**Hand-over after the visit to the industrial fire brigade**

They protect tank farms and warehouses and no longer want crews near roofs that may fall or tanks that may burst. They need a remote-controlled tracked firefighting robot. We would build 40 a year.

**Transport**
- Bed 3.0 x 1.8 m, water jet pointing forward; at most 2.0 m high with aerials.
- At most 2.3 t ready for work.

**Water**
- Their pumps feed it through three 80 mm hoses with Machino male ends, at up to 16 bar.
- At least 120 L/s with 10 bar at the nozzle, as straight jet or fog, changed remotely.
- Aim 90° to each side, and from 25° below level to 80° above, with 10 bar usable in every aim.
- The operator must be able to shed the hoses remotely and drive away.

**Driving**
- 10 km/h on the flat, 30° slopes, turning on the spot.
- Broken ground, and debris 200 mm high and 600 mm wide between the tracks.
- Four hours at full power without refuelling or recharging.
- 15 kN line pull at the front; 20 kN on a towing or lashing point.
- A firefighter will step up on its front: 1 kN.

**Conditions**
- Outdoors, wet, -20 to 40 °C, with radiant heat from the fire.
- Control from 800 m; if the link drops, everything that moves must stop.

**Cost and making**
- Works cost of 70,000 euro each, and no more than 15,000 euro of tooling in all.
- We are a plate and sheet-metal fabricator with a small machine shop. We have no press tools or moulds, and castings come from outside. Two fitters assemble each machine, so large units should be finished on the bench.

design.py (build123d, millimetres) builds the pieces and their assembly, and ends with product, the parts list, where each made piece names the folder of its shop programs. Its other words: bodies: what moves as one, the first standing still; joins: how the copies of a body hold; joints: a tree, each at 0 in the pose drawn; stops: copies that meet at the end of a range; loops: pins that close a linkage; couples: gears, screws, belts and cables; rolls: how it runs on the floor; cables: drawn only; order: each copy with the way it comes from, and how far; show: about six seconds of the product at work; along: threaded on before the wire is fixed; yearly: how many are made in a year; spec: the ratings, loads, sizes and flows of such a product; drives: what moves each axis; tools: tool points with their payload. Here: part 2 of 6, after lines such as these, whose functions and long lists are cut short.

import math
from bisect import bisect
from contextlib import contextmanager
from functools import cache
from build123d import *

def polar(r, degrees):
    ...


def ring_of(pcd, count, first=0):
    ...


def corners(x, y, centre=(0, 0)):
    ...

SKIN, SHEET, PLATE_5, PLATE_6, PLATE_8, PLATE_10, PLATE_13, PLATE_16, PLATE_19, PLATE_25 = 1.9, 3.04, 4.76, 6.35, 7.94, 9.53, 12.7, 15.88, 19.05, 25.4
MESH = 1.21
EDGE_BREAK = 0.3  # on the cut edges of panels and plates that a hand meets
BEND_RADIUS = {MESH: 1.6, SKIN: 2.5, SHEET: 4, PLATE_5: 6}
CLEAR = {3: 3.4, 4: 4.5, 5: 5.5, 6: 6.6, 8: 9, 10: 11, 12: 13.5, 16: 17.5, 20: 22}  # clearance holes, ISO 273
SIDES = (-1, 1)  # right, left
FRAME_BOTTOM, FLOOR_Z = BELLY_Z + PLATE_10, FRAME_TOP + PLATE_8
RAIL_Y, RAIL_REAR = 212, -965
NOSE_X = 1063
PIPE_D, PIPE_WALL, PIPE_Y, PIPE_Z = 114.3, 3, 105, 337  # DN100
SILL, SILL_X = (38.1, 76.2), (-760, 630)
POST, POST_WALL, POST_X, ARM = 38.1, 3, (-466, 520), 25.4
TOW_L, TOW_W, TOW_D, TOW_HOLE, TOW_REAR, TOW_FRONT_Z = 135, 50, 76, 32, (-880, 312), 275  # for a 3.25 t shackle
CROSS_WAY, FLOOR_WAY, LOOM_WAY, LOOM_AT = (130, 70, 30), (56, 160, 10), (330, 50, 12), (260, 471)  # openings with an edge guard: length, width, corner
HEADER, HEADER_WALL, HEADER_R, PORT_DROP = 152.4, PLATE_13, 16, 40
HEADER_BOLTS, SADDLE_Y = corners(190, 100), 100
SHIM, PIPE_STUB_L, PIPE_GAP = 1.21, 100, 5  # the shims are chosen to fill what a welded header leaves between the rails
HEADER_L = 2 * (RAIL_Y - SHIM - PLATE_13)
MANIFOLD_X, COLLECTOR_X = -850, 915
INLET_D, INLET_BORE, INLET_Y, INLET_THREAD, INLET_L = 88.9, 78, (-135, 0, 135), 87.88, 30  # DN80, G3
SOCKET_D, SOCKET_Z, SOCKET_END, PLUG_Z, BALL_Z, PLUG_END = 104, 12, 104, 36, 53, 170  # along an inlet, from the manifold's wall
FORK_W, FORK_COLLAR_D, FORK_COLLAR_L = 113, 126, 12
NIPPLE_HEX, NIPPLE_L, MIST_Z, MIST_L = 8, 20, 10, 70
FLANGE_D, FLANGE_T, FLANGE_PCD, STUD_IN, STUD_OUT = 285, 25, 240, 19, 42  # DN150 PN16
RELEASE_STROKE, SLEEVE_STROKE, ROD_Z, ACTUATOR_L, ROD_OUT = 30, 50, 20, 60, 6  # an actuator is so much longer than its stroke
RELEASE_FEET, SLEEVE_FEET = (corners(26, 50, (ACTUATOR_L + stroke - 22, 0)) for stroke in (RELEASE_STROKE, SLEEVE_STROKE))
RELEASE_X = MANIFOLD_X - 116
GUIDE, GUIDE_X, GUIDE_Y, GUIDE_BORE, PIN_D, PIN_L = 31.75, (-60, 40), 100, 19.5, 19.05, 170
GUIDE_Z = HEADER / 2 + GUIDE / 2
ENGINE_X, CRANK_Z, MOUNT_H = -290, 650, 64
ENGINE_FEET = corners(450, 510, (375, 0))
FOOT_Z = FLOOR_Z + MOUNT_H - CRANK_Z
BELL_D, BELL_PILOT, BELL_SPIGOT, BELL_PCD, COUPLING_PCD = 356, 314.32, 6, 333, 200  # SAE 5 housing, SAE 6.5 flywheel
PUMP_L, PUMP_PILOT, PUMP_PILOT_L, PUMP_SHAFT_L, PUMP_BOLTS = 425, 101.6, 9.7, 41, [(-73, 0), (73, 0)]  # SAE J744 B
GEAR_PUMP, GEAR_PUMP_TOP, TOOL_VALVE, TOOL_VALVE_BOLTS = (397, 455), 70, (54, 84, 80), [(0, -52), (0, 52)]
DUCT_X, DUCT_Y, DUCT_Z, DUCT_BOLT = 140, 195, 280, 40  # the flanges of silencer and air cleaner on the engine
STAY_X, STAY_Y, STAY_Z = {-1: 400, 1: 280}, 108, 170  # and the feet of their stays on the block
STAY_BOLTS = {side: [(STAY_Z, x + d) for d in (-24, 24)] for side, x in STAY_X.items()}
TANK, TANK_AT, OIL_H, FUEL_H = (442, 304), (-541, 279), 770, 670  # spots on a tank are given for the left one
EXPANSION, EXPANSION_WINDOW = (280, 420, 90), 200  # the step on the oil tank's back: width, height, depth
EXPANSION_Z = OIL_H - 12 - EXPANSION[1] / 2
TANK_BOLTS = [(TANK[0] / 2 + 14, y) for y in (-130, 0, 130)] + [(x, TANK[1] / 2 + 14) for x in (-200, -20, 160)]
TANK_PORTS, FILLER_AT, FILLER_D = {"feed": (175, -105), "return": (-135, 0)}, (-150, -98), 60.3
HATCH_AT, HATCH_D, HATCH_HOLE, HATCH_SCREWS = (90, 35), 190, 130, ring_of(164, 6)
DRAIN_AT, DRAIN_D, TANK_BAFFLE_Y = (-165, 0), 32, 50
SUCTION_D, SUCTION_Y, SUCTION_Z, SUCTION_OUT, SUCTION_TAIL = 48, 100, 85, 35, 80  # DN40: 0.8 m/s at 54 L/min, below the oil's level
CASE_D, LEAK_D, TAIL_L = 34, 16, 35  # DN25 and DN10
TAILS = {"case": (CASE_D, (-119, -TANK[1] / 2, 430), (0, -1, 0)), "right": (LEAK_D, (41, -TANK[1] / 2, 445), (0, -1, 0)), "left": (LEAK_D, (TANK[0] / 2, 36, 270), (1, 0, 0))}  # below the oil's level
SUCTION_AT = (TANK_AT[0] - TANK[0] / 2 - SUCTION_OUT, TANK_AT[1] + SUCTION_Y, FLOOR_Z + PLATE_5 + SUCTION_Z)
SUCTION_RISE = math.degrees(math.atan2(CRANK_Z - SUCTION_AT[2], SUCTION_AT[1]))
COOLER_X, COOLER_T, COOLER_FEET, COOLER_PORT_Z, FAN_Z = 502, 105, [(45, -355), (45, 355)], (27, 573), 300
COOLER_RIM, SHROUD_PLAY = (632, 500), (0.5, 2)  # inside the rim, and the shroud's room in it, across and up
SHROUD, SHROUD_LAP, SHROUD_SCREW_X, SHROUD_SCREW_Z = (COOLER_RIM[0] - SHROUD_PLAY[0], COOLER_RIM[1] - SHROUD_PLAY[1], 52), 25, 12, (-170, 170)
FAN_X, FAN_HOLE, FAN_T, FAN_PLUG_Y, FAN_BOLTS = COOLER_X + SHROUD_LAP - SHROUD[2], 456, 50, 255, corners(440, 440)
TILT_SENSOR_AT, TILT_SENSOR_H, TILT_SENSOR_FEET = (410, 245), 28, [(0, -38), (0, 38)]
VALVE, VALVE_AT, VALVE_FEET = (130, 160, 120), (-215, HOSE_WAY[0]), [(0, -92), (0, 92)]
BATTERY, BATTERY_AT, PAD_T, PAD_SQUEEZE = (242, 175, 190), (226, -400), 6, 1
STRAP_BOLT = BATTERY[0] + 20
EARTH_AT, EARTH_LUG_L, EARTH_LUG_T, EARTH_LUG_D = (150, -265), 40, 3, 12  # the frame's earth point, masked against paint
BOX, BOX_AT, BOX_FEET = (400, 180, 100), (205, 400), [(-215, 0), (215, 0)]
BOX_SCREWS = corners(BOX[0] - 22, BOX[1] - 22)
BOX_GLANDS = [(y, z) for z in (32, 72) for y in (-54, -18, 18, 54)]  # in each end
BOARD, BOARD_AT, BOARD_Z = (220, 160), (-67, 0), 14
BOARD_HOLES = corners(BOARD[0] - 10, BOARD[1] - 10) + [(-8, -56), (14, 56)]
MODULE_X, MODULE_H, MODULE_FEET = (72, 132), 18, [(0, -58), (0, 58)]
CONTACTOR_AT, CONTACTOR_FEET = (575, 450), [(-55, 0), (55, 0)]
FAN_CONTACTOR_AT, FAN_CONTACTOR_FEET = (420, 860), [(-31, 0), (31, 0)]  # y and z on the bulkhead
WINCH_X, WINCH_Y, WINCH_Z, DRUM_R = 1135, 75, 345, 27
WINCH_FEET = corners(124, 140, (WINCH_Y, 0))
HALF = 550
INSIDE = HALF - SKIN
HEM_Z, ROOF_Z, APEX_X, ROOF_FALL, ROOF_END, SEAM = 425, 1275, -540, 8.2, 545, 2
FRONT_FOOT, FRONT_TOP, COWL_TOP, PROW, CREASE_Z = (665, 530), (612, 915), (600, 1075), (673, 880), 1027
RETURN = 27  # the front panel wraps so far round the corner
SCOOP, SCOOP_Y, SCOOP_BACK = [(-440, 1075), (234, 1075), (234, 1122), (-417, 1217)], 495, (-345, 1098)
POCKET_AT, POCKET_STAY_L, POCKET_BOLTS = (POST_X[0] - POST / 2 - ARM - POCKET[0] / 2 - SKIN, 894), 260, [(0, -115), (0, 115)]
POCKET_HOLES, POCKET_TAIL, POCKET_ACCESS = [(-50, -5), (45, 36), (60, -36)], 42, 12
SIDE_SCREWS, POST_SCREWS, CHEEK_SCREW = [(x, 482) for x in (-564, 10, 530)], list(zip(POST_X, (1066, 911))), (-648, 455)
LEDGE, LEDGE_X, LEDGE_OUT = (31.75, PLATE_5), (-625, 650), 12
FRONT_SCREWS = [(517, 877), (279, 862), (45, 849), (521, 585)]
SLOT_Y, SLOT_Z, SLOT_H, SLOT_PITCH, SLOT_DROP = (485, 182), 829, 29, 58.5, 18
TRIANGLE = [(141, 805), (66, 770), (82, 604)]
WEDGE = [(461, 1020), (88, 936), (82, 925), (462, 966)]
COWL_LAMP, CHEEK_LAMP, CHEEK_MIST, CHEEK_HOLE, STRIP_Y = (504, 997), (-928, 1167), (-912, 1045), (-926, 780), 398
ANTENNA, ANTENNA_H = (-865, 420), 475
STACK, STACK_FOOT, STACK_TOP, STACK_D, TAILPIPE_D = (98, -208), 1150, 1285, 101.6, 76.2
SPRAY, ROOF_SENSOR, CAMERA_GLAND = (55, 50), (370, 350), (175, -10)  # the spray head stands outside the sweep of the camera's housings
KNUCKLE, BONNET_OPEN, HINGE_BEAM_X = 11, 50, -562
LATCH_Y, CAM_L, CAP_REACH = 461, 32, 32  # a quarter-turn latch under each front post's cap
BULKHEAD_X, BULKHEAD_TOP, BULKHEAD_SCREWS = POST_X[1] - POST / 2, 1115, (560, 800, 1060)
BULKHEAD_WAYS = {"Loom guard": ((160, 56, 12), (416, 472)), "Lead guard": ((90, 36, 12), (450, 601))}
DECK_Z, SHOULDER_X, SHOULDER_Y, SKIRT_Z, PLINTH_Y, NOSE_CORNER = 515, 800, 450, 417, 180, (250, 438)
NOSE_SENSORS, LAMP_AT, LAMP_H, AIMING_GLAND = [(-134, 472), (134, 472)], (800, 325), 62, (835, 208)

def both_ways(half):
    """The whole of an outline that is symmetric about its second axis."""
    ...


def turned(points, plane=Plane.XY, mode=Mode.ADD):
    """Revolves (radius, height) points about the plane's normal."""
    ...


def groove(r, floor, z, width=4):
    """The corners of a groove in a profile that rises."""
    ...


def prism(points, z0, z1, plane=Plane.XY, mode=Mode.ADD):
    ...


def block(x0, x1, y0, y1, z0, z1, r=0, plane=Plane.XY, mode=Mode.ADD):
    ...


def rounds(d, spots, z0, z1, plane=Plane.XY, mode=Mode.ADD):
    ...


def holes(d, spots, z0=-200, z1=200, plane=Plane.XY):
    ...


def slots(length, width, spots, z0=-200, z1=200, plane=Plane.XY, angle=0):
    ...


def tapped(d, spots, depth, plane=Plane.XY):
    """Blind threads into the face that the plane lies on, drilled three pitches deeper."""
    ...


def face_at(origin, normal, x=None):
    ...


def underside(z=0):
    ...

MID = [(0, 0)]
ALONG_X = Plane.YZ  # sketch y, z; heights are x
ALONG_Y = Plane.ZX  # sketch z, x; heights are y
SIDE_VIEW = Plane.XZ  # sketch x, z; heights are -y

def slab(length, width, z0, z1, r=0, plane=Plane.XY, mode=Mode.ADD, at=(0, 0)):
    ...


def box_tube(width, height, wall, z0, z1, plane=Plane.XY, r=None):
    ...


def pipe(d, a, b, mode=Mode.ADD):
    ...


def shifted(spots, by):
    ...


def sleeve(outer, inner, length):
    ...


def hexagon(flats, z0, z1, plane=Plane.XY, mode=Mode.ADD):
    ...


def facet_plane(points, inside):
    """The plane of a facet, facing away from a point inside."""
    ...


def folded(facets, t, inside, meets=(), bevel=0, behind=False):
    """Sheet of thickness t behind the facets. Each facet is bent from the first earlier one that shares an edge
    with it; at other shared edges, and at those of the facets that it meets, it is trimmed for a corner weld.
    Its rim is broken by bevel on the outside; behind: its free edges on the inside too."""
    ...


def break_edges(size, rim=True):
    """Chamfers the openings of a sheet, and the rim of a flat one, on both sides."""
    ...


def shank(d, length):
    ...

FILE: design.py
@cache
def make_tow_eye():
    """For towing and lashing, 20 kN: one is lapped on the rear end of each rail, and one lies in the corner of each rail and the first cross plate."""
    eye = [(TOW_L, TOW_D / 2)]
    with BuildPart() as p:
        prism([(0, 0), (TOW_L, 0), (TOW_L, TOW_D), (TOW_L - 20, TOW_D, 10), (TOW_L - 50, TOW_W, 10), (0, TOW_W)], -PLATE_16 / 2, PLATE_16 / 2)
        rounds(TOW_D, eye, -PLATE_16 / 2, PLATE_16 / 2)
        holes(TOW_HOLE, eye)
    return p.part


@cache
def make_sill():
    """Tapped through both walls in one pass; the screws take both."""
    with BuildPart() as p:
        box_tube(*SILL, PLATE_5, *SILL_X, ALONG_X)
        holes(8, [(z - FLOOR_Z - SILL[1] / 2, x) for x, z in [*SIDE_SCREWS, CHEEK_SCREW]], plane=ALONG_Y)
    return p.part


SILL_Z, POST_Y = FLOOR_Z + SILL[1], INSIDE - POST / 2


def roof_z(x):
    return ROOF_Z - (x - APEX_X) * math.tan(math.radians(ROOF_FALL))


def on_roof(x, y, below=0):
    """The bonnet's face at x, y."""
    return Plane((x, y, roof_z(x)), x_dir=(polar(1, ROOF_FALL)[0], 0, -polar(1, ROOF_FALL)[1]), z_dir=(polar(1, ROOF_FALL)[1], 0, polar(1, ROOF_FALL)[0])).offset(-below)


def post_height(x, below=SKIN + PLATE_10):
    return roof_z(x) - below / math.cos(math.radians(ROOF_FALL))


def cut_to_roof(z, keep=Keep.BOTTOM):
    split(bisect_by=Plane((0, 0, z), z_dir=on_roof(0, 0).z_dir), keep=keep)


@cache
def make_rear_post():
    with BuildPart() as p:
        box_tube(POST, POST, POST_WALL, 0, 900)
        cut_to_roof(post_height(POST_X[0]) - SILL_Z)
        holes(6, [(POST_SCREWS[0][1] - SILL_Z, 0)], plane=ALONG_Y)
        holes(6, shifted(POCKET_BOLTS, (0, POCKET_AT[1] - SILL_Z)), -POST, 0, ALONG_X)
    return p.part


@cache
def make_front_post():
    with BuildPart() as p:
        box_tube(POST, POST, POST_WALL, 0, 900)
        cut_to_roof(post_height(POST_X[1]) - SILL_Z)
        holes(6, [(POST_SCREWS[1][1] - SILL_Z, 0)], plane=ALONG_Y)
        holes(6, [(0, z - SILL_Z) for z in BULKHEAD_SCREWS], -POST, 0, ALONG_X)
    return p.part


@cache
def make_post_cap():
    """The bonnet rests on it; it reaches inboard, along y, over the latch's cam."""
    half = (POST - 1) / 2
    with BuildPart() as p:
        block(-half, half, -half, half + CAP_REACH, 0, PLATE_10, 5)
    return p.part


@cache
def make_post_arm():
    """Reaches back from a rear post, under the hinge beam."""
    with BuildPart() as p:
        slab(ARM, ARM, -20, POST_X[0] - POST / 2 - HINGE_BEAM_X, plane=ALONG_X)
        holes(8, MID)
    return p.part


@cache
def make_ledge(bevel=EDGE_BREAK):
    with BuildPart() as p:
        slab(*LEDGE, *LEDGE_X, plane=ALONG_X)
        break_edges(bevel)
    return p.part


@cache
def make_bulkhead():
    """Closes the hood round the cooler, so that its hot air can't come back into the bay; x is the robot's y, y its z."""
    edge, foot, sill, window, tray = INSIDE - 2, FLOOR_Z + 1, INSIDE - POST - 2, 322, FLOOR_Z + PLATE_19
    half = [(window, FLOOR_Z + 594, 6), (window, foot), (sill, foot), (sill, SILL_Z + 6), (edge, SILL_Z + 6), (edge, BULKHEAD_TOP), (9, BULKHEAD_TOP), (9, BULKHEAD_TOP - 30, 6)]
    with BuildPart() as p:
        prism(both_ways(half), -SHEET, 0)
        block(-sill, -window, foot, tray, -SHEET, 0, mode=Mode.SUBTRACT)  # over the battery tray
        holes(CLEAR[6], [(s * POST_Y, z) for s in SIDES for z in BULKHEAD_SCREWS])
        holes(8.7, shifted(FAN_CONTACTOR_FEET, FAN_CONTACTOR_AT))
        for way, where in BULKHEAD_WAYS.values():
            slab(*way[:2], -SHEET, 0, way[2], mode=Mode.SUBTRACT, at=where)
    return p.part


@cache
def make_bulkhead_seal():
    """Grips the bulkhead's top edge, which is z = 0; the bonnet closes on its bulb."""
    with BuildPart() as p:
        slab(20, 8, -265, 265, 3, ALONG_Y)
        block(-10, 0, -SHEET / 2, SHEET / 2, -265, 265, plane=ALONG_Y, mode=Mode.SUBTRACT)
    return p.part


# ---------------------------------------------------------------- waterway
def header():
    """A length of box tube along y, with the two pipes' holes and a G1/2 port in its +x wall."""
    box_tube(HEADER, HEADER, HEADER_WALL, -HEADER_L / 2, HEADER_L / 2, ALONG_Y, HEADER_R)
    holes(PIPE_D + 0.3, [(s * PIPE_Y, 0) for s in SIDES], 0, HEADER, ALONG_X)
    holes(20.96, [(0, -PORT_DROP)], 0, HEADER, ALONG_X)


@cache
def make_manifold():
    with BuildPart() as p:
        header()
        holes(INLET_D + 0.3, [(y, 0) for y in INLET_Y], -HEADER, 0, ALONG_X)
    return p.part


@cache
def make_collector():
    with BuildPart() as p:
        header()
        holes(PIPE_D + 0.3, MID, 0, HEADER)
    return p.part


def header_end(t, hole):
    """Waisted between its ears, which leaves the torch a way in beside the pipes."""
    ear, waist = HEADER_BOLTS[-1][0] + 18, HEADER / 2 + 5
    with BuildPart() as p:
        prism(both_ways([(ear, -waist, 12), (ear, -32, 8), (waist, -32, 12), (waist, 32, 12), (ear, 32, 8), (ear, waist, 12)]), 0, t)
        holes(hole, HEADER_BOLTS)
    return p.part


@cache
def make_header_cap():
    return header_end(PLATE_13, 12)


@cache
def make_header_shim():
    return header_end(SHIM, CLEAR[12])


STUB_ROOT = HEADER / 2 - HEADER_WALL
PIPE_X = MANIFOLD_X + STUB_ROOT + PIPE_STUB_L + PIPE_GAP, COLLECTOR_X - STUB_ROOT - PIPE_STUB_L - PIPE_GAP
RISER_Z, RISER_FLANGE_Z = PIPE_Z + HEADER / 2 - HEADER_WALL, DECK_Z - SHEET - FLANGE_T


@cache
def make_water_pipe():
    return sleeve(PIPE_D, PIPE_D - 2 * PIPE_WALL, PIPE_X[1] - PIPE_X[0])


@cache
def make_pipe_stub():
    return sleeve(PIPE_D, PIPE_D - 2 * PIPE_WALL, PIPE_STUB_L)


@cache
def make_pipe_coupling():
    """Casing with its sealing sleeve and grip rings; the lock and its two bolts lie toward +x."""
    r = PIPE_D / 2
    with BuildPart() as p:
        turned([(r, -47.5), (r + 6, -47.5), (r + 10, -42), (r + 10, 42), (r + 6, 47.5), (r, 47.5)])
        block(r + 4, r + 32, -26, 26, -40, 40, 6)
        rounds(16, [(z, r + 21) for z in (-22, 22)], -36, 36, ALONG_Y)
    return p.part


@cache
def make_riser():
    return sleeve(PIPE_D, PIPE_D - 2 * PIPE_WALL, RISER_FLANGE_Z + 12 - RISER_Z)


@cache
def make_saddle():
    """One on each side of the riser takes the jet's moment, 4.9 kN m, from the flange into the collector."""
    with BuildPart() as p:
        prism(both_ways([(HEADER / 2 - HEADER_R, 0), (90, RISER_FLANGE_Z - PIPE_Z - HEADER / 2)]), -PLATE_13 / 2, PLATE_13 / 2)
    return p.part


@cache
def make_riser_flange(t=FLANGE_T):
    with BuildPart() as p:
        rounds(FLANGE_D, MID, 0, t)
        holes(PIPE_D + 0.4, MID)
        holes(20, ring_of(FLANGE_PCD, 8))
    return p.part


@cache
def make_hose_inlet():
    """The flap of its check valve lies open."""
    r, bore, thread = INLET_D / 2, INLET_BORE / 2, INLET_THREAD / 2
    with BuildPart() as p:
        turned([(bore, -PLATE_10), (r, -PLATE_10), (r, SOCKET_Z - 2), (thread, SOCKET_Z - 2), (thread, INLET_L - 1.5), (thread - 1.5, INLET_L), (bore, INLET_L)])
        slab(74, 3, -45, 8, at=(0, 18))
    return p.part


@cache
def make_release_socket():
    """Its locking balls are drawn as one ring, and its seal is left out"""
    r, bore, thread, plug = SOCKET_D / 2, INLET_BORE / 2, INLET_THREAD / 2, INLET_D / 2
    with BuildPart() as p:
        turned([(thread, SOCKET_Z), (r, SOCKET_Z), (r, SOCKET_END), (plug + 2, SOCKET_END), (plug, SOCKET_END - 4), *groove(plug, plug - 2.5, BALL_Z, 6)[::-1],
                (plug, PLUG_Z), (bore, PLUG_Z), (bore, INLET_L), (thread, INLET_L)])
    return p.part


@cache
def make_release_sleeve():
    """Covers the balls; pushed toward the hose, it frees them over the last 10 of its stroke."""
    r, bore, fork = FORK_COLLAR_D / 2, SOCKET_D / 2 + 0.1, MANIFOLD_X - HEADER / 2 - RELEASE_X + PLATE_10 / 2
    start, end = (fork + s * (PLATE_10 / 2 + FORK_COLLAR_L) for s in SIDES)
    with BuildPart() as p:
        turned([(bore, start), (r - 2, start), (r, start + 2), *groove(r, FORK_W / 2 - 0.2, fork, PLATE_10 + 0.3), (r, end - 2), (r - 2, end), (bore, end)])
    return p.part


@cache
def make_release_plug():
    """Its outer end is a Machino 80 socket, for the male end through which a hose delivers; it leaves with the hose."""
    r, bore, neck = INLET_D / 2, INLET_BORE / 2, SOCKET_END + 8
    with BuildPart() as p:
        turned([(bore, PLUG_Z), (r - 2, PLUG_Z), (r, PLUG_Z + 4), *groove(r, r - 2.5, BALL_Z, 6), (r, neck), (54, neck),
                (60, neck + 12), (60, PLUG_END, 4), (r, PLUG_END), (r, PLUG_END - 45), (bore, PLUG_END - 45)])
    return p.part


GUIDE_PINS = [(s * GUIDE_Y, GUIDE_Z) for s in SIDES]


@cache
def make_guide_block():
    with BuildPart() as p:
        slab(GUIDE, GUIDE, *GUIDE_X)
        holes(GUIDE_BORE, MID)
    return p.part


@cache
def make_guide_pin():
    """Two of these keep the release plate square, as the actuator pushes it above the couplings."""
    r = PIN_D / 2
    with BuildPart() as p:
        turned([(0, 0), (r - 0.5, 0), (r, 0.5), (r, PIN_L - 1.5), (r - 1.5, PIN_L), (0, PIN_L)])
        tapped(10, MID, 20, underside())
    return p.part


@cache
def make_release_plate(bevel=EDGE_BREAK):
    """A fork in the grooves of the three couplings' sleeves. It opens them once the fire pump is shut down; a charged hose, which would whip, stays locked."""
    rod, edge, low = HEADER / 2 + PLATE_10 + ROD_Z, RAIL_Y - 1, -40
    with BuildPart() as p:
        prism(both_ways([(edge, low, 5), (edge, 70, 30), (GUIDE_Y + 16, rod + 16, 12)]), 0, PLATE_10)
        slots(FORK_W - 2 * low, FORK_W, [(y, low) for y in INLET_Y], angle=90)
        holes(CLEAR[10], GUIDE_PINS)
        holes(CLEAR[6], [(0, rod)])
        break_edges(bevel)
    return p.part


@cache
def make_actuator_pad():
    with BuildPart() as p:
        block(-4, 92, -34, 34, 0, PLATE_10, 4)
        holes(5, RELEASE_FEET)
    return p.part


@cache
def make_actuator(stroke):
    end, feet = ACTUATOR_L + stroke, RELEASE_FEET if stroke == RELEASE_STROKE else SLEEVE_FEET
    with BuildPart() as p:
        block(-17, 17, 0, 38, 0, end, 4, ALONG_X)
        rounds(30, [(0, 46)], 0, 74, ALONG_X)
        block(feet[0][0] - 8, feet[-1][0] + 8, -31, 31, 0, 5, 3)
        holes(CLEAR[5], feet)
        holes(16, [(0, ROD_Z)], 8, end - 8, ALONG_X)
        holes(12.1, [(0, ROD_Z)], 50, end, ALONG_X)
    return p.part


def rod_end(stroke):
    return ACTUATOR_L + stroke + ROD_OUT


@cache
def make_actuator_rod(stroke):
    """Drawn in; it can't turn, and its end is tapped."""
    end = rod_end(stroke)
    with BuildPart() as p:
        turned([(0, 8), (7.95, 8), (7.95, ACTUATOR_L - 8), (6, ACTUATOR_L - 8), (6, end), (3, end), (3, end - 14), (0, end - 14)], face_at((0, 0, ROD_Z), (1, 0, 0)))
    return p.part


@cache
def make_mist_valve():
    """Its inlet is a union nut: the valve goes on straight, and doesn't turn between the pipes."""
    thread = NIPPLE_L - MIST_Z
    with BuildPart() as p:
        rounds(26, MID, 0, MIST_L)
        hexagon(27, 0, 15)
        pipe(34, (0, 0, 42), (0, 62, 42))
        turned([(0, 0), (10.48, 0), (10.48, thread), (6, thread), (6, MIST_L), (0, MIST_L)], mode=Mode.SUBTRACT)
    return p.part


@cache
def make_double_nipple():
    with BuildPart() as p:
        rounds(20.96, MID, -9, NIPPLE_L)
        hexagon(27, 0, NIPPLE_HEX)
        holes(12, MID)
    return p.part


@cache
def make_drain_cock():
    with BuildPart() as p:
        turned([(0, -9), (10.48, -9), (10.48, 0), (13, 0), (13, 52), (0, 52)])
        hexagon(27, 0, 12)
        pipe(10, (0, 10, 32), (0, 26, 32))
        block(-30, 30, 24, 28, 24, 40)
    return p.part


# ---------------------------------------------------------------- power unit
FLYWHEEL_X = 30.2  # SAE J620, size 6.5: from the housing's face to the flywheel's
FILTER_PAD, FILTER_BOLTS, FILTER_OUT, FILTER_TOP = face_at((455, 140, 14), (0, 1, 0), (-1, 0, 0)), [(-55, 0), (55, 0)], 65, 24


@cache
def make_engine():
    """Four cylinders in line. The origin lies on the crank, in the face of the flywheel housing."""
    with BuildPart() as p:
        turned([(0, FLYWHEEL_X), (135, FLYWHEEL_X), (135, 95), (BELL_PILOT / 2, 95), (BELL_PILOT / 2, 1), (BELL_PILOT / 2 + 1, 0), (BELL_D / 2, 0), (BELL_D / 2, 80), (150, 112), (0, 112)], ALONG_X)
        prism(both_ways([(140, -90), (140, 40, 30), (108, 110, 30), (108, 240)]), 110, 660, ALONG_X)  # block
        block(150, 620, -110, 110, -205, -90, 25)  # sump
        block(120, 650, -115, 115, 240, 335, 15)  # head
        block(135, 635, -80, 80, 335, 400, 35)  # rocker cover
        rounds(44, [(560, 0)], 400, 422)
        block(625, 680, -115, -60, 300, 378, 6)  # thermostat
        rounds(150, MID, 660, 700, ALONG_X)  # pulleys
        rounds(110, [(0, 215)], 660, 700, ALONG_X)
        rounds(135, [(200, 120)], 530, 670, ALONG_X)  # alternator
        block(600, 640, 100, 160, 90, 150)
        rounds(95, [(178, -20)], 105, 330, ALONG_X)  # starter
        pipe(85, (480, -130, 30), (480, -250, 30))  # oil filter
        block(330, 500, 105, 175, 120, 215, 12)  # injection pump with its electronic governor
        block(170, 310, 100, 142, 70, 142, 6)  # control unit
        for s in SIDES:  # manifolds, and the turbocharger's two housings
            pipe(62, (200, s * 135, DUCT_Z), (620, s * 135, DUCT_Z))
            rounds(125, [(s * DUCT_Y, DUCT_Z)], DUCT_X + 25, DUCT_X + 95, ALONG_X)
            rounds(56, [(s * DUCT_Y, DUCT_Z)], DUCT_X, DUCT_X + 30, ALONG_X)
            slab(64, 104, DUCT_X, DUCT_X + 12, 20, ALONG_X, at=(s * DUCT_Y, DUCT_Z))
            holes(8, [(s * DUCT_Y, DUCT_Z + d * DUCT_BOLT) for d in SIDES], DUCT_X, DUCT_X + 16, ALONG_X)
            holes(8, STAY_BOLTS[s], s * STAY_Y, s * (STAY_Y - 18), ALONG_Y)
        for x, y in ENGINE_FEET:
            s = math.copysign(1, y)
            prism([(s * 100, FOOT_Z), (s * 290, FOOT_Z), (s * 290, FOOT_Z + 12), (s * 215, FOOT_Z + 12), (s * 135, -60), (s * 100, -60)], x - 35, x + 35, ALONG_X)
        holes(8, FILTER_BOLTS, -16, 0, FILTER_PAD)
        holes(CLEAR[12], ENGINE_FEET, FOOT_Z, FOOT_Z + 12)
        holes(10, ring_of(BELL_PCD, 8, 22.5), 0, 22, ALONG_X)
        holes(8, ring_of(COUPLING_PCD, 6), FLYWHEEL_X, FLYWHEEL_X + 18, ALONG_X)
    return p.part


@cache
def make_engine_mount():
    with BuildPart() as p:
        turned([*shank(12, 22), (38, 0), (38, 4), (32, 16), (32, MOUNT_H - 16), (38, MOUNT_H - 4), (38, MOUNT_H), (6, MOUNT_H), (6, MOUNT_H - 22), (0, MOUNT_H - 22)])
    return p.part


@cache
def make_coupling():
    with BuildPart() as p:
        turned([(11.1, 2), (40, 2), (40, 0), (108, 0), (108, 8), (84, 8), (80, 20), (30, 20), (30, 33), (11.1, 33)])
        holes(CLEAR[8], ring_of(COUPLING_PCD, 6))
    return p.part


@cache
def make_pump_plate():
    """Its spigot centres the pump's register on the crank."""
    bore, spigot = PUMP_PILOT / 2, BELL_PILOT / 2 - 0.03
    with BuildPart() as p:
        turned([(bore, -BELL_SPIGOT), (spigot - 1, -BELL_SPIGOT), (spigot, 1 - BELL_SPIGOT), (spigot, 0), (BELL_D / 2, 0), (BELL_D / 2, PLATE_16), (bore + 1, PLATE_16), (bore, PLATE_16 - 1)])
        holes(CLEAR[10], ring_of(BELL_PCD, 8, 22.5))
        holes(12, PUMP_BOLTS)
    return p.part


PUMP_STAGES = (145, 315)
VALVE_PAD = face_at((0, GEAR_PUMP_TOP, sum(GEAR_PUMP) / 2), (0, 1, 0), (0, 0, -1))  # the gear pump's outlet


@cache
def make_pump():
    """Two swash-plate units, a charge pump and a gear pump in line; its splined shaft is drawn plain."""
    with BuildPart() as p:
        turned([(0, -PUMP_SHAFT_L), (11.1, -PUMP_SHAFT_L), (11.1, -PUMP_PILOT_L), (PUMP_PILOT / 2 - 0.03, -PUMP_PILOT_L), (PUMP_PILOT / 2 - 0.03, 0), (56, 0), (56, 70), (0, 70)])
        slab(176, 100, 0, 16, 45)
        holes(CLEAR[12], PUMP_BOLTS)
        for z in PUMP_STAGES:
            slab(170, 180, z - 80, z + 80, 30)
            block(-60, 60, 90, 125, z - 70, z - 10, 6)  # stroke control with its two solenoids
            pipe(38, (-110, 108, z - 40), (110, 108, z - 40))
        rounds(130, MID, 200, PUMP_L)
        block(-64, 64, -50, GEAR_PUMP_TOP, *GEAR_PUMP, 3)
        holes(8, TOOL_VALVE_BOLTS, -14, 0, VALVE_PAD)
        inlet = ENGINE_X - PLATE_16 - SUCTION_AT[0]
        rounds(SUCTION_D + 4, MID, PUMP_L, inlet + 26)
        pipe(SUCTION_D, (0, 0, inlet), (*polar(-SUCTION_TAIL, SUCTION_RISE), inlet))
    return p.part


@cache
def make_tool_valve():
    """Without current it passes the gear pump's 22 L/min to the cooler, and vents both couplers; with it, the oil goes through the tool first. Its relief opens at 21 MPa."""
    with BuildPart() as p:
        slab(*TOOL_VALVE[:2], 0, TOOL_VALVE[2], 3)
        slab(TOOL_VALVE[0], 124, 0, 8, 6)
        holes(CLEAR[8], TOOL_VALVE_BOLTS)
        rounds(36, [(0, -20)], TOOL_VALVE[2], TOOL_VALVE[2] + 55)
    return p.part

def duct(side, d, start, end):
    """A drum beside the engine, on an elbow with a two-bolt flange, and in a band with a stay to the block; in the engine's coordinates."""
    y, turn = side * 345, DUCT_X - 55
    slab(64, 104, DUCT_X - 10, DUCT_X, 20, ALONG_X, at=(side * DUCT_Y, DUCT_Z))
    pipe(50, (DUCT_X - 10, side * DUCT_Y, DUCT_Z), (turn - 28, side * DUCT_Y, DUCT_Z))
    pipe(48, (turn, side * DUCT_Y, DUCT_Z), (turn, y, DUCT_Z))
    turned([(0, start), (d / 2 - 12, start), (d / 2, start + 12), (d / 2, end - 12), (d / 2 - 12, end), (0, end)], face_at((0, y, DUCT_Z), (1, 0, 0)))
    holes(CLEAR[8], [(side * DUCT_Y, DUCT_Z + s * DUCT_BOLT) for s in SIDES], DUCT_X - 10, DUCT_X, ALONG_X)
    x, foot = STAY_X[side], side * (STAY_Y + 8)
    rounds(d + 6, [(y, DUCT_Z)], x - 15, x + 15, ALONG_X)
    prism([(foot, STAY_Z - 18), (y, DUCT_Z - 70), (y, DUCT_Z - 10), (foot, STAY_Z + 18)], x - 3, x + 3, ALONG_X)
    slab(40, 70, side * STAY_Y, foot, 6, ALONG_Y, at=(STAY_Z, x))
    holes(CLEAR[8], STAY_BOLTS[side], side * STAY_Y, foot, ALONG_Y)


@cache
def make_silencer():
    x, y = STACK[0] - ENGINE_X, STACK[1]
    with BuildPart() as p:
        duct(-1, 150, 35, 470)
        pipe(64, (x, -345, DUCT_Z), (x, y, DUCT_Z + 130))
        rounds(TAILPIPE_D, [(x, y)], DUCT_Z + 85, STACK_FOOT + 15 - CRANK_Z)
        holes(TAILPIPE_D - 4, [(x, y)], DUCT_Z + 180, STACK_TOP - CRANK_Z)
    return p.part


@cache
def make_air_cleaner():
    with BuildPart() as p:
        duct(1, 165, 35, 380)
        pipe(60, (320, 345, DUCT_Z), (320, 345, DUCT_Z + 130))
        rounds(110, [(320, 345)], DUCT_Z + 125, DUCT_Z + 160)
    return p.part


@cache
def make_stack():
    """Welded through the bonnet. The tailpipe ends loose inside it, so that the engine can shake and the bonnet lift off."""
    return sleeve(STACK_D, STACK_D - 2 * SKIN, STACK_TOP - STACK_FOOT)


@cache
def make_rain_cap():
    """Its flap stands open."""
    with BuildPart() as p:
        turned([(STACK_D / 2, -85), (55, -85), (55, 2), (47, 2), (47, 0), (STACK_D / 2, 0)])
        block(52, 84, -6, 6, -60, 22)
    return p.part


@cache
def make_rain_flap():
    with BuildPart() as p:
        rounds(96, [(0, 46)], 0, 3, face_at((22, 0, 8), (0.96, 0, 0.28)))
        block(13, 100, -5, 5, 22, 34)
        block(70, 112, -9, 9, 30, 62)
    return p.part


@cache
def make_cooler():
    """Water and oil cores side by side, between an upper and a lower tank, in a rim that takes the shroud; z = 0 is the underside of its feet."""
    with BuildPart() as p:
        block(0, COOLER_T, -330, 330, 0, 600)
        block(10, 80, -378, 378, 0, 12, 6)
        holes(CLEAR[8], COOLER_FEET)
        slab(*COOLER_RIM, 0, SHROUD_LAP, plane=ALONG_X, mode=Mode.SUBTRACT, at=(0, FAN_Z))
        for y0, y1 in ((-310, 90), (110, 310)):
            with BuildSketch(ALONG_X):
                with Locations(((y0 + y1) / 2, FAN_Z)), GridLocations(0, 30, 1, 15):
                    Rectangle(y1 - y0, 18)
            extrude(amount=COOLER_T, mode=Mode.SUBTRACT)
        rounds(46, [(45, -200)], 600, 622)
        holes(CLEAR[6], [(FAN_Z + z, SHROUD_SCREW_X) for z in SHROUD_SCREW_Z], -330, 330, ALONG_Y)
    return p.part


@cache
def make_fan_shroud():
    """A tray that spreads the fan's air over the whole of both cores, 0.27 m2: 4.8 m/s and some 190 Pa. z = 0 is its rim."""
    x, y, deep = SHROUD[0] / 2, SHROUD[1] / 2, SHROUD[2]
    rim = [(-x, -y, 0), (x, -y, 0), (x, y, 0), (-x, y, 0)]
    back = [(a, b, deep) for a, b, _ in rim]
    with BuildPart() as p:
        folded([back, *([back[k - 1], back[k], rim[k], rim[k - 1]] for k in range(4))], SKIN, (0, 0, 0))
        holes(FAN_HOLE, MID)
        holes(8.7, FAN_BOLTS)
        holes(8.7, [(z, SHROUD_LAP - SHROUD_SCREW_X) for z in SHROUD_SCREW_Z], -x, x, ALONG_X)
    return p.part


@cache
def make_fan():
    """It blows forward. Outside air comes in by the side vents, roof slots, rear louvres and floor, 0.25 m2, and passes air cleaner, batteries and control box
    before the cooler heats it: with the 5 kW that the engine sheds, the bay stays 4 K over the air outside."""
    with BuildPart() as p:
        slab(480, 480, 0, 6, 15)
        rounds(FAN_HOLE + 14, MID, 0, FAN_T)
        block(FAN_HOLE / 2, FAN_PLUG_Y, -35, 35, 10, FAN_T - 6)  # sockets
        holes(FAN_HOLE, MID)
        rounds(130, MID, -14, FAN_T)
        for angle in (45, 135):
            slab(FAN_HOLE + 8, 14, FAN_T - 6, FAN_T, plane=Plane.XY.rotated((0, 0, angle)))
        with PolarLocations(140, 7), Locations(Pos(0, 0, 22) * Rot(22, 0, 0)):
            Box(160, 78, 3)
        holes(CLEAR[6], FAN_BOLTS)
    return p.part


def tank_wall(height, outlet=False):
    """Two of these make the four walls."""
    x, y = TANK[0] / 2, TANK[1] / 2
    plan = [(-x, -y), (x, -y), (x, y), (-x, y), (-x, -y)]
    walls = [[(*a, 0), (*b, 0), (*b, height), (*a, height)] for a, b in zip(plan, plan[1:])]
    with BuildPart() as p:
        folded(walls[:2], SHEET, (0, 0, 0), walls[2:])
        if outlet:
            holes(SUCTION_D + 0.5, [(-SUCTION_Y, SUCTION_Z)], 0, TANK[0], ALONG_X)
            slab(EXPANSION_WINDOW, EXPANSION[1] - 2 * SHEET, 0, TANK[0], 20, ALONG_X, Mode.SUBTRACT, (0, EXPANSION_Z))
    return p.part


@cache
def make_oil_tank_wall():
    with BuildPart() as p:
        add(tank_wall(OIL_H))
        for d, where, way in TAILS.values():
            holes(d + 0.5, MID, -SHEET, 0, face_at(where, way))
    return p.part


@cache
def make_oil_tank_outlet_wall():
    return tank_wall(OIL_H, True)


@cache
def make_expansion_box():
    """Brings the oil tank to 109 L, for 100 L that swell to 105 when hot. It drains and vents through the wall's window; z = 0 is its rim."""
    x, y, deep = EXPANSION[0] / 2, EXPANSION[1] / 2, EXPANSION[2]
    rim = [(-x, -y, 0), (x, -y, 0), (x, y, 0), (-x, y, 0)]
    back = [(a, b, deep) for a, b, _ in rim]
    with BuildPart() as p:
        folded([back, *([back[k - 1], back[k], rim[k], rim[k - 1]] for k in range(4))], SHEET, (0, 0, 0))
    return p.part


@cache
def make_fuel_tank_wall():
    return tank_wall(FUEL_H)


@cache
def make_tank_bottom():
    with BuildPart() as p:
        block(-TANK[0] / 2 - 5, TANK[0] / 2 + 28, -TANK[1] / 2 - 5, TANK[1] / 2 + 28, 0, PLATE_5, 10)
        holes(DRAIN_D + 0.5, [DRAIN_AT])
        holes(CLEAR[8], TANK_BOLTS)
    return p.part


@cache
def make_tank_top():
    with BuildPart() as p:
        slab(TANK[0] + 8, TANK[1] + 8, 0, PLATE_6, 8)
        holes(26.4, TANK_PORTS.values())  # G3/4
        holes(FILLER_D + 0.5, [FILLER_AT])
        holes(HATCH_HOLE, [HATCH_AT])
        holes(6, shifted(HATCH_SCREWS, HATCH_AT))
    return p.part


@cache
def make_tank_baffle():
    half = TANK[0] / 2 - SHEET
    with BuildPart() as p:
        prism(both_ways([(half - 50, 0), (half, 50), (half, 450)]), -SHEET / 2, SHEET / 2)
        holes(60, corners(140, 180, (0, 240)))
    return p.part


def tank_fitting(d, high, reach):
    with BuildPart() as p:
        turned([(0, -reach), (11, -reach), (11, -12), (13.2, -12), (13.2, 0), (17, 0), (17, 10), (d / 2, 12), (d / 2, high - 4), (d / 2 - 4, high), (0, high)])
    return p.part


@cache
def make_filler():
    """Neck, strainer and cap."""
    r = FILLER_D / 2
    with BuildPart() as p:
        turned([(0, -90), (22, -90), (24, -12), (r, -12), (r, 0), (r + 5, 0), (r + 5, 3), (r, 3), (r, 24), (38, 24), (38, 46), (34, 50), (0, 50)])
    return p.part


@cache
def make_suction_pipe():
    return tank_fitting(36, 30, FUEL_H - 20)


@cache
def make_oil_sender():
    return tank_fitting(36, 30, 400)


@cache
def make_return_pipe():
    return tank_fitting(36, 30, FUEL_H - 100)


@cache
def make_hose_tail(d):
    """With the hose's end on it."""
    with BuildPart() as p:
        panel_unit(d, 6, [(d / 2 + 2, 0), (d / 2 + 2, 5), (d / 2, 5), (d / 2, TAIL_L), (0, TAIL_L)])
        holes(0.7 * d, MID)
    return p.part


@cache
def make_fuel_filter():
    """z = 0 is its bracket's seat on the engine; its bowl hangs toward -y."""
    with BuildPart() as p:
        slab(134, 32, 0, 8, 6)
        slab(50, 28, 8, FILTER_OUT)
        turned([(0, -160), (8, -160), (8, -148), (30, -144), (36, -110), (40, -108), (40, FILTER_TOP), (0, FILTER_TOP)], face_at((0, 0, FILTER_OUT), (0, 1, 0)))
        holes(CLEAR[8], FILTER_BOLTS)
    return p.part


@cache
def make_suction_elbow():
    with BuildPart() as p:
        turned([(0, -12), (SUCTION_D / 2, -12), (SUCTION_D / 2, 0), (SUCTION_D / 2 + 2, 0), (SUCTION_D / 2 + 2, SUCTION_OUT + 14), (SUCTION_D / 2 - 10, SUCTION_OUT + 26), (0, SUCTION_OUT + 26)])
        pipe(SUCTION_D, (0, 0, SUCTION_OUT), (SUCTION_TAIL, 0, SUCTION_OUT))
        holes(40, MID, -12, SUCTION_OUT + 14)
        holes(38, [(0, SUCTION_OUT)], 0, SUCTION_TAIL, ALONG_X)
    return p.part


@cache
def make_drain_plug():
    """With its weld-in boss."""
    with BuildPart() as p:
        panel_unit(DRAIN_D, PLATE_5, [(DRAIN_D / 2 + 4, 0), (DRAIN_D / 2 + 4, 12), (0, 12)])
        hexagon(22, 12, 21)
    return p.part


@cache
def make_cleaning_cover():
    """With its moulded-on gasket."""
    with BuildPart() as p:
        rounds(HATCH_D, MID, 0, 6)
        holes(CLEAR[6], HATCH_SCREWS)
    return p.part


@cache
def make_return_filter():
    return tank_fitting(92, 52, 400)


@cache
def make_valve_block():
    with BuildPart() as p:
        slab(*VALVE[:2], 0, VALVE[2], 4)
        slab(56, 208, 0, PLATE_13, 6)
        holes(CLEAR[8], VALVE_FEET)
        rounds(38, [(-32, 0), (32, 0)], VALVE[2], VALVE[2] + 60)
    return p.part


# ---------------------------------------------------------------- electrics
BATTERY_POLES = [(-95, 58), (95, 58)]


@cache
def make_battery():
    with BuildPart() as p:
        slab(*BATTERY[:2], 0, BATTERY[2], 8)
        rounds(18, BATTERY_POLES, BATTERY[2], BATTERY[2] + 18)
    return p.part


FUSE_STUDS = [(-38, 0), (-66, 0)]  # isolator, alternator


@cache
def make_main_fuse():
    """The origin lies at the foot of the pole that it is clamped on."""
    with BuildPart() as p:
        block(-82, 16, -15, 15, 3, 18, 6)
        for where in FUSE_STUDS:
            slab(24, 24, 18, 30, 3, at=where)
        rounds(8, FUSE_STUDS, 30, 42)
        holes(18, MID)
    return p.part


@cache
def make_earth_lug():
    """Its barrel, with the lead crimped in, lies toward -x."""
    with BuildPart() as p:
        block(-20, 10, -8.5, 8.5, 0, EARTH_LUG_T, 6)
        rounds(EARTH_LUG_D, [(0, (EARTH_LUG_D + EARTH_LUG_T) / 2)], -EARTH_LUG_L, -16, ALONG_X)
        holes(8.4, MID)
    return p.part


STRAP_SCREWS = [(-STRAP_BOLT, 0), (STRAP_BOLT, 0)]


@cache
def make_battery_tray():
    """A frame round the feet of both batteries."""
    with BuildPart() as p:
        slab(2 * STRAP_BOLT + 28, BATTERY[1] + 26, 0, PLATE_13, 12)
        slab(2 * BATTERY[0] + 0.6, BATTERY[1] + 0.6, 0, PLATE_13, 6, mode=Mode.SUBTRACT)
        holes(8, STRAP_SCREWS)
    return p.part


@cache
def make_battery_pad():
    with BuildPart() as p:
        slab(2 * BATTERY[0] - 20, 46, 0, PAD_T)
    return p.part


@cache
def make_battery_strap():
    x, top, foot = BATTERY[0] + SHEET + BEND_RADIUS[SHEET], BATTERY[2] + PAD_T - PAD_SQUEEZE + SHEET, PLATE_13 + SHEET
    run = [(-STRAP_BOLT - 14, foot), (-x, foot), (-x, top), (x, top), (x, foot), (STRAP_BOLT + 14, foot)]
    strips = [[(a[0], -25, a[1]), (b[0], -25, b[1]), (b[0], 25, b[1]), (a[0], 25, a[1])] for a, b in zip(run, run[1:])]
    with BuildPart() as p:
        folded([strips[k] for k in (2, 1, 3, 0, 4)], SHEET, (0, 0, -10))
        holes(CLEAR[8], STRAP_SCREWS, 0, foot)
    return p.part


BOX_FLOOR = 8
MODULE_SCREWS = [p for x in MODULE_X for p in shifted(MODULE_FEET, (x, 0))]


@cache
def make_control_box():
    with BuildPart() as p:
        slab(*BOX[:2], 0, BOX[2], 10)
        slab(BOX[0] - 10, BOX[1] - 10, BOX_FLOOR, BOX[2], 5, mode=Mode.SUBTRACT)
        slab(BOX[0] + 56, 50, 0, 6, 8)
        rounds(16, BOX_SCREWS, BOX_FLOOR, BOX[2])
        rounds(7, shifted(BOARD_HOLES, BOARD_AT), BOX_FLOOR, BOARD_Z)
        holes(CLEAR[8], BOX_FEET)
        holes(5, BOX_SCREWS, BOX[2] - 14, BOX[2])
        holes(3, shifted(BOARD_HOLES, BOARD_AT), BOARD_Z - 9, BOARD_Z)
        holes(4, MODULE_SCREWS, 1.5, BOX_FLOOR)
        for s in SIDES:
            holes(16, BOX_GLANDS, s * BOX[0] / 2, s * (BOX[0] / 2 - 6), ALONG_X)
    return p.part


@cache
def make_control_box_lid():
    with BuildPart() as p:
        slab(*BOX[:2], 0, 6, 10)
        holes(CLEAR[5], BOX_SCREWS)
    return p.part


@cache
def make_controller_board():
    with BuildPart() as p:
        slab(*BOARD, 0, 1.6, 3)
        holes(3.2, BOARD_HOLES)
    return p.part


@cache
def make_module():
    with BuildPart() as p:
        slab(54, 100, 0, MODULE_H, 3)
        slab(30, 128, 0, 3, 3)
        holes(CLEAR[4], MODULE_FEET)
    return p.part


@cache
def make_contactor():
    with BuildPart() as p:
        slab(84, 80, 0, 70, 6)
        slab(134, 40, 0, 10, 6)
        holes(CLEAR[8], CONTACTOR_FEET)
        rounds(10, corners(50, 44), 70, 88)
    return p.part


@cache
def make_fan_contactor():
    """z = 0 is its seat on the bulkhead; its two terminals look down, toward +y."""
    with BuildPart() as p:
        slab(46, 46, 0, 45, 4)
        slab(80, 24, 0, 4, 4)
        holes(CLEAR[6], FAN_CONTACTOR_FEET)
        for s in SIDES:
            pipe(12, (s * 12, 20, 22), (s * 12, 35, 22))
    return p.part


@cache
def make_tilt_sensor():
    with BuildPart() as p:
        slab(50, 54, 0, TILT_SENSOR_H, 5)
        slab(30, 96, 0, 6, 6)
        holes(CLEAR[8], TILT_SENSOR_FEET)
    return p.part


@cache
def make_winch():
    """Motor, two cheeks with their feet, and the gear case; its axis is y."""
    foot = NOSE_X - WINCH_X
    with BuildPart() as p:
        turned([(0, -225), (38, -225), (45, -218), (45, 0), (0, 0)], ALONG_Y)
        turned([(0, 150), (52, 150), (52, 205), (40, 222), (20, 222), (20, 245), (0, 245)], ALONG_Y)
        rounds(10, ring_of(52, 3), -243, -225, ALONG_Y)  # the end cap's studs; the two leads enter beside the cheek
        for y in (WINCH_Y - 62, WINCH_Y + 62):
            prism([(-48, foot), (48, foot), (58, 0), (45, 55, 20), (-45, 55, 20), (-58, 0)], y - 13, y + 13, ALONG_Y)
            block(foot, foot + 10, y - 13, y + 13, -82, 82)
        for z, x in ((50, 28), (46, -40)):  # tie bars
            pipe(10, (x, WINCH_Y - 62, z * 1.08), (x, WINCH_Y + 62, z * 1.08))
        holes(CLEAR[10], WINCH_FEET, foot, foot + 10, ALONG_X)
        holes(24, MID, 10, 140, ALONG_Y)
    return p.part


@cache
def make_winch_drum():
    with BuildPart() as p:
        turned([(0, 10), (11.95, 10), (11.95, 27), (50, 27), (50, 31), (DRUM_R, 31), (DRUM_R, 119), (50, 119), (50, 123), (11.95, 123), (11.95, 140), (0, 140)], ALONG_Y)
    return p.part


@cache
def make_winch_rope():
    """Three layers on the drum, with the eye at its end tucked in below; drawn as their outline"""
    with BuildPart() as p:
        turned([(DRUM_R, WINCH_Y + 44), (DRUM_R, WINCH_Y - 44), *((40 + 3.5 * (k % 2), WINCH_Y - 44 + 4 * k) for k in range(23))], ALONG_Y)
        slab(28, 44, -51, -42, 13, at=(0, WINCH_Y))
        slab(14, 28, -51, -44, 6.5, mode=Mode.SUBTRACT, at=(0, WINCH_Y))
    return p.part


def panel_unit(thread, behind, front):
    """What stands in a hole of a panel: z = 0 is the panel's face."""
    turned([(0, -behind), (thread / 2, -behind), (thread / 2, 0), *front])


def pocket_unit(front):
    """With the room behind it that its contacts, booted terminals or hose elbow take."""
    panel_unit(22, 26, front)
    rounds(19, MID, -POCKET_TAIL - 8, -26)


@cache
def make_marker_lamp():
    with BuildPart() as p:
        with BuildSketch():
            SlotOverall(84, 28)
        extrude(amount=9)
        rounds(11, [(x, 0) for x in (-27, -9, 9, 27)], 9, 12)
        rounds(12, MID, -14, 0)
    return p.part


@cache
def make_strip_lamp():
    with BuildPart() as p:
        slab(70, 34, 0, 6, 4)
        rounds(12, MID, -14, 0)
    return p.part


@cache
def make_nose_sensor():
    with BuildPart() as p:
        panel_unit(16, 22, [(23, 0), (23, 4), (19, 7), (13, 7), (13, 4), (0, 5)])
    return p.part


@cache
def make_mist_nozzle():
    with BuildPart() as p:
        panel_unit(12, 20, [(8, 0), (8, 26), (12, 28), (12, 42), (4, 48), (0, 44)])
        hexagon(22, 0, 7)
    return p.part


@cache
def make_antenna():
    with BuildPart() as p:
        panel_unit(16, 16, [(14, 0), (14, 8), (8, 12), (8, 105), (13, 108), (13, 140), (10, 144), (10, ANTENNA_H - 16), (12, ANTENNA_H - 14), (12, ANTENNA_H - 3), (0, ANTENNA_H)])
    return p.part


@cache
def make_gas_detector():
    with BuildPart() as p:
        slab(130, 120, 0, 8, 15)
        slab(46, 78, 8, 46, 4)
        rounds(16, MID, -16, 0)
    return p.part


@cache
def make_roof_antenna():
    with BuildPart() as p:
        slab(130, 120, 0, 8, 15)
        panel_unit(16, 16, [(52, 0), (52, 18), (40, 30), (0, 32)])
    return p.part


@cache
def make_spray_stand():
    with BuildPart() as p:
        panel_unit(16, 22, [(34, 0), (34, 8), (20, 12), (20, 52), (32, 54), (32, 66), (0, 66)])
    return p.part


@cache
def make_spray_head():
    with BuildPart() as p:
        rounds(50, MID, 66, 95)
        turned([(0, -50), (36, -62), (46, -62), (46, 5), (36, 12), (36, 70), (28, 70), (28, 105), (0, 105)], face_at((0, 0, 118), (1, 0, 0)))
    return p.part


@cache
def make_stop_button():
    with BuildPart() as p:
        pocket_unit([(30, 0), (30, 2), (14, 2), (14, 20), (22, 22), (22, 30), (14, 36), (0, 37)])
    return p.part


@cache
def make_isolator():
    with BuildPart() as p:
        pocket_unit([(42, 0), (42, 26), (34, 34), (0, 34)])
        slab(16, 70, 34, 50, 5)
    return p.part


@cache
def make_coupler():
    with BuildPart() as p:
        pocket_unit([(12, 0), (12, 14), (15, 14), (15, 40), (9, 40), (9, 36), (0, 36)])
        hexagon(30, 0, 8)
    return p.part


@cache
def make_brake_pump():
    with BuildPart() as p:
        pocket_unit([(12, 0), (12, 12), (5, 12), (5, 34), (19, 36), (19, 48, 5), (0, 48)])
        hexagon(30, 0, 8)
    return p.part


@cache
def make_key_switch():
    with BuildPart() as p:
        pocket_unit([(15, 0), (15, 6), (10, 9), (0, 9)])
        slab(3, 22, 9, 32)
    return p.part


@cache
def make_lamp_foot():
    with BuildPart() as p:
        panel_unit(12, 16, [(15, 0), (15, 4), (7, 6), (7, 16), (0, 16)])
        with Locations((0, 0, 18)):
            Sphere(10)
    return p.part


@cache
def make_lamp():
    """Shines along x; the origin is the middle of its foot's ball."""
    with BuildPart() as p:
        turned([(0, -34), (26, -34), (43, -12), (45, 30), (36, 30), (36, 24), (0, 24)], face_at((0, 0, LAMP_H - 18), (1, 0, 0)))
        rounds(26, MID, -5, 8)
        Sphere(10, mode=Mode.SUBTRACT)
    return p.part


@cache
def make_lamp_lens():
    with BuildPart() as p:
        front = face_at((0, 0, LAMP_H - 18), (1, 0, 0))
        rounds(72, MID, 24, 27, front)
        rounds(19, [*MID, *ring_of(46, 6)], 27, 31, front)
    return p.part


# ---------------------------------------------------------------- hood, panels and deck
WITHIN = (0, 0, 700)


def front_plane(side, low=FRONT_FOOT, high=FRONT_TOP):
    """One half of the V-shaped front."""
    return facet_plane([(low[0], side * HALF, low[1]), (high[0], side * HALF, high[1]), (PROW[0], 0, PROW[1])], WITHIN)


def cowl_plane(side):
    return front_plane(side, FRONT_TOP, COWL_TOP)


def onto(plane, y, z):
    """The point of a plane that is seen at y, z from the front."""
    return Vector(plane.origin.X - (plane.z_dir.Y * (y - plane.origin.Y) + plane.z_dir.Z * (z - plane.origin.Z)) / plane.z_dir.X, y, z)


def meeting(a, b, c):
    """The point that three planes share."""
    n = [p.z_dir for p in (a, b, c)]
    return sum((n[k - 2].cross(n[k - 1]) * n[k].dot(p.origin) for k, p in enumerate((a, b, c))), Vector()) / n[0].dot(n[1].cross(n[2]))


def vee(plane_of, points, depth=0):
    """The two facets of a V through (y, z) points."""
    return [[onto(plane_of(s).offset(-depth), s * y, z) for y, z in points] for s in SIDES]


def pierce(plane_of, outlines=(), d=0, spots=()):
    """Openings in both halves of a V, square to each."""
    for s in SIDES:
        plane = plane_of(s)
        flat = lambda y, z: tuple(plane.to_local_coords(onto(plane, s * y, z)))[:2]
        for points in outlines:
            prism([flat(*p) for p in points], -12, 1, plane, Mode.SUBTRACT)
        if spots:
            holes(d, [flat(*p) for p in spots], -12, 1, plane)


def brow_plane(side):
    return facet_plane([(ROOF_END, side * HALF, roof_z(ROOF_END)), (COWL_TOP[0], side * HALF, COWL_TOP[1]), onto(cowl_plane(side), 0, CREASE_Z)], WITHIN)


def across(y):
    return face_at((0, y, 0), (0, 1, 0))


ROOF_EDGE = [meeting(on_roof(0, 0), brow_plane(s or 1), across(s * INSIDE)) for s in (-1, 0, 1)]
CREASE = [meeting(cowl_plane(s or 1), brow_plane(s or 1), across(s * INSIDE)) for s in (-1, 0, 1)]
ROOF_FACET = [(APEX_X + SEAM, -INSIDE, roof_z(APEX_X + SEAM)), *ROOF_EDGE, (APEX_X + SEAM, INSIDE, roof_z(APEX_X + SEAM))]
BROW_FACETS = [[ROOF_EDGE[k], CREASE[k], CREASE[1], ROOF_EDGE[1]] for k in (0, 2)]
COWL_FACETS = [[CREASE[s + 1], onto(cowl_plane(s), s * INSIDE, FRONT_TOP[1] + SEAM), onto(cowl_plane(s), 0, PROW[1] + SEAM), CREASE[1]] for s in SIDES]


def roof_holes(d, spots):
    for spot in spots:
        holes(d, MID, -10, 1, on_roof(*spot))


def post_top(x, side):
    """The bonnet's face over a post."""
    return Plane((x, side * POST_Y, post_height(x)), x_dir=on_roof(0, 0).x_dir, z_dir=on_roof(0, 0).z_dir).offset(PLATE_10 + SKIN)


@cache
def make_roof(bevel=EDGE_BREAK):
    with BuildPart() as p:
        folded([ROOF_FACET], SKIN, WITHIN, BROW_FACETS, bevel=bevel)
        slots(200, 12, [(24 * k, s * 255) for k in range(16) for s in SIDES], -10, 1, on_roof(-420, 0), 90)
        slots(STACK_D + 1.7, STACK_D + 0.2, MID, -10, 1, on_roof(*STACK))
        roof_holes(16.5, [SPRAY, CAMERA_GLAND, *[(ROOF_SENSOR[0], s * ROOF_SENSOR[1]) for s in SIDES]])
        roof_holes(22.5, [(POST_X[1] + 2, s * LATCH_Y) for s in SIDES])
        break_edges(bevel, rim=False)
    return p.part


def strip_place(side):
    plane = brow_plane(side)
    top, low = (meeting(other, plane, across(side * STRIP_Y)) for other in (on_roof(0, 0), cowl_plane(side)))
    return Plane((top + low) / 2, x_dir=low - top, z_dir=plane.z_dir)


@cache
def make_brow(bevel=EDGE_BREAK):
    with BuildPart() as p:
        folded(BROW_FACETS, SKIN, WITHIN, [ROOF_FACET, *COWL_FACETS], bevel=bevel)
        for s in SIDES:
            holes(12.5, MID, -10, 1, strip_place(s))
        break_edges(bevel, rim=False)
    return p.part


@cache
def make_cowl(bevel=EDGE_BREAK):
    with BuildPart() as p:
        folded(COWL_FACETS, SKIN, WITHIN, BROW_FACETS, bevel=bevel)
        pierce(cowl_plane, [WEDGE], 12.5, [COWL_LAMP])
        break_edges(bevel, rim=False)
    return p.part


def slit(y0, z0, y1, z1, high=5):
    return [(y0, z0), (y1, z1), (y1, z1 - high), (y0, z0 - high)]


@cache
def make_cowl_mesh(bevel=EDGE_BREAK):
    with BuildPart() as p:
        folded(vee(cowl_plane, [(0, 905), (478, 950), (478, 1036), (0, 940)], SKIN), MESH, WITHIN, bevel=bevel)
        pierce(cowl_plane, [slit(450, z, y, z - (450 - y) * 0.11, 7) for z, y in ((975, 200), (985, 260), (995, 320), (1005, 380))])
        break_edges(bevel, rim=False)
    return p.part


def front_slots():
    return [slit(SLOT_Y[0], SLOT_Z - k * SLOT_PITCH, SLOT_Y[1], SLOT_Z - k * SLOT_PITCH - SLOT_DROP, SLOT_H) for k in range(4)]


def front_x(z):
    return onto(front_plane(1), HALF, z).X


@cache
def make_front_panel(bevel=EDGE_BREAK):
    low, top = FRONT_FOOT[1] + SEAM, FRONT_TOP[1]
    faces = vee(front_plane, [(0, PROW[1]), (HALF, top), (HALF, low), (290, low - 3), (PLINTH_Y, DECK_Z + SEAM), (0, DECK_Z + SEAM)])
    returns = [[face[1], face[2], face[2] - Vector(RETURN, 0, 0), face[1] - Vector(RETURN, 0, 0)] for face in faces]
    with BuildPart() as p:
        folded(faces + returns, SKIN, WITHIN, bevel=bevel)
        pierce(front_plane, [*front_slots(), TRIANGLE], CLEAR[6], FRONT_SCREWS)
        break_edges(bevel, rim=False)
    return p.part


def on_front(side, y, z):
    """The front panel's face at y, z, with its x level."""
    plane = front_plane(side)
    return Plane(onto(plane, side * y, z), x_dir=Vector(0, 0, 1).cross(plane.z_dir), z_dir=plane.z_dir)


@cache
def make_front_frame(bevel=EDGE_BREAK):
    """Stands on the floor behind the front panel, and is open wherever that is. With the ways under the deck and in the floor
    the cooler has 0.17 m2 of outlet: 8 m/s for the 1.3 m3/s that carry off 45 kW."""
    edge, foot = INSIDE - 6, FLOOR_Z + 0.45
    with BuildPart() as p:
        folded(vee(front_plane, [(0, PROW[1] - 6), (edge, FRONT_TOP[1] - 6), (edge, foot), (0, foot)], SKIN), SHEET, WITHIN, bevel=bevel)
        pierce(front_plane, [*front_slots(), TRIANGLE], 8.7, FRONT_SCREWS)
        for s in SIDES:
            slab(*LOOM_WAY[:2], -12, 1, LOOM_WAY[2], on_front(s, *LOOM_AT), Mode.SUBTRACT)
        break_edges(bevel, rim=False)
    return p.part


def on_side(y):
    """Sketch x, z at that y, toward -y."""
    return SIDE_VIEW.offset(-y)


SCOOP_SEAM = (SCOOP[3][0] + 6, roof_z(SCOOP[3][0] + 6))
SIDE_CORNER = (front_x(FRONT_TOP[1]) - RETURN - SEAM, FRONT_TOP[1])


@cache
def make_cowl_cheek(bevel=EDGE_BREAK):
    (x, z), top = SIDE_CORNER, SCOOP[1]
    with BuildPart() as p:
        prism([(x + 1, z + SEAM), (FRONT_TOP[0], z + SEAM), COWL_TOP, (ROOF_END, roof_z(ROOF_END)), SCOOP_SEAM, SCOOP[3], SCOOP[2], top], -SKIN / 2, SKIN / 2)
        break_edges(bevel)
    return p.part
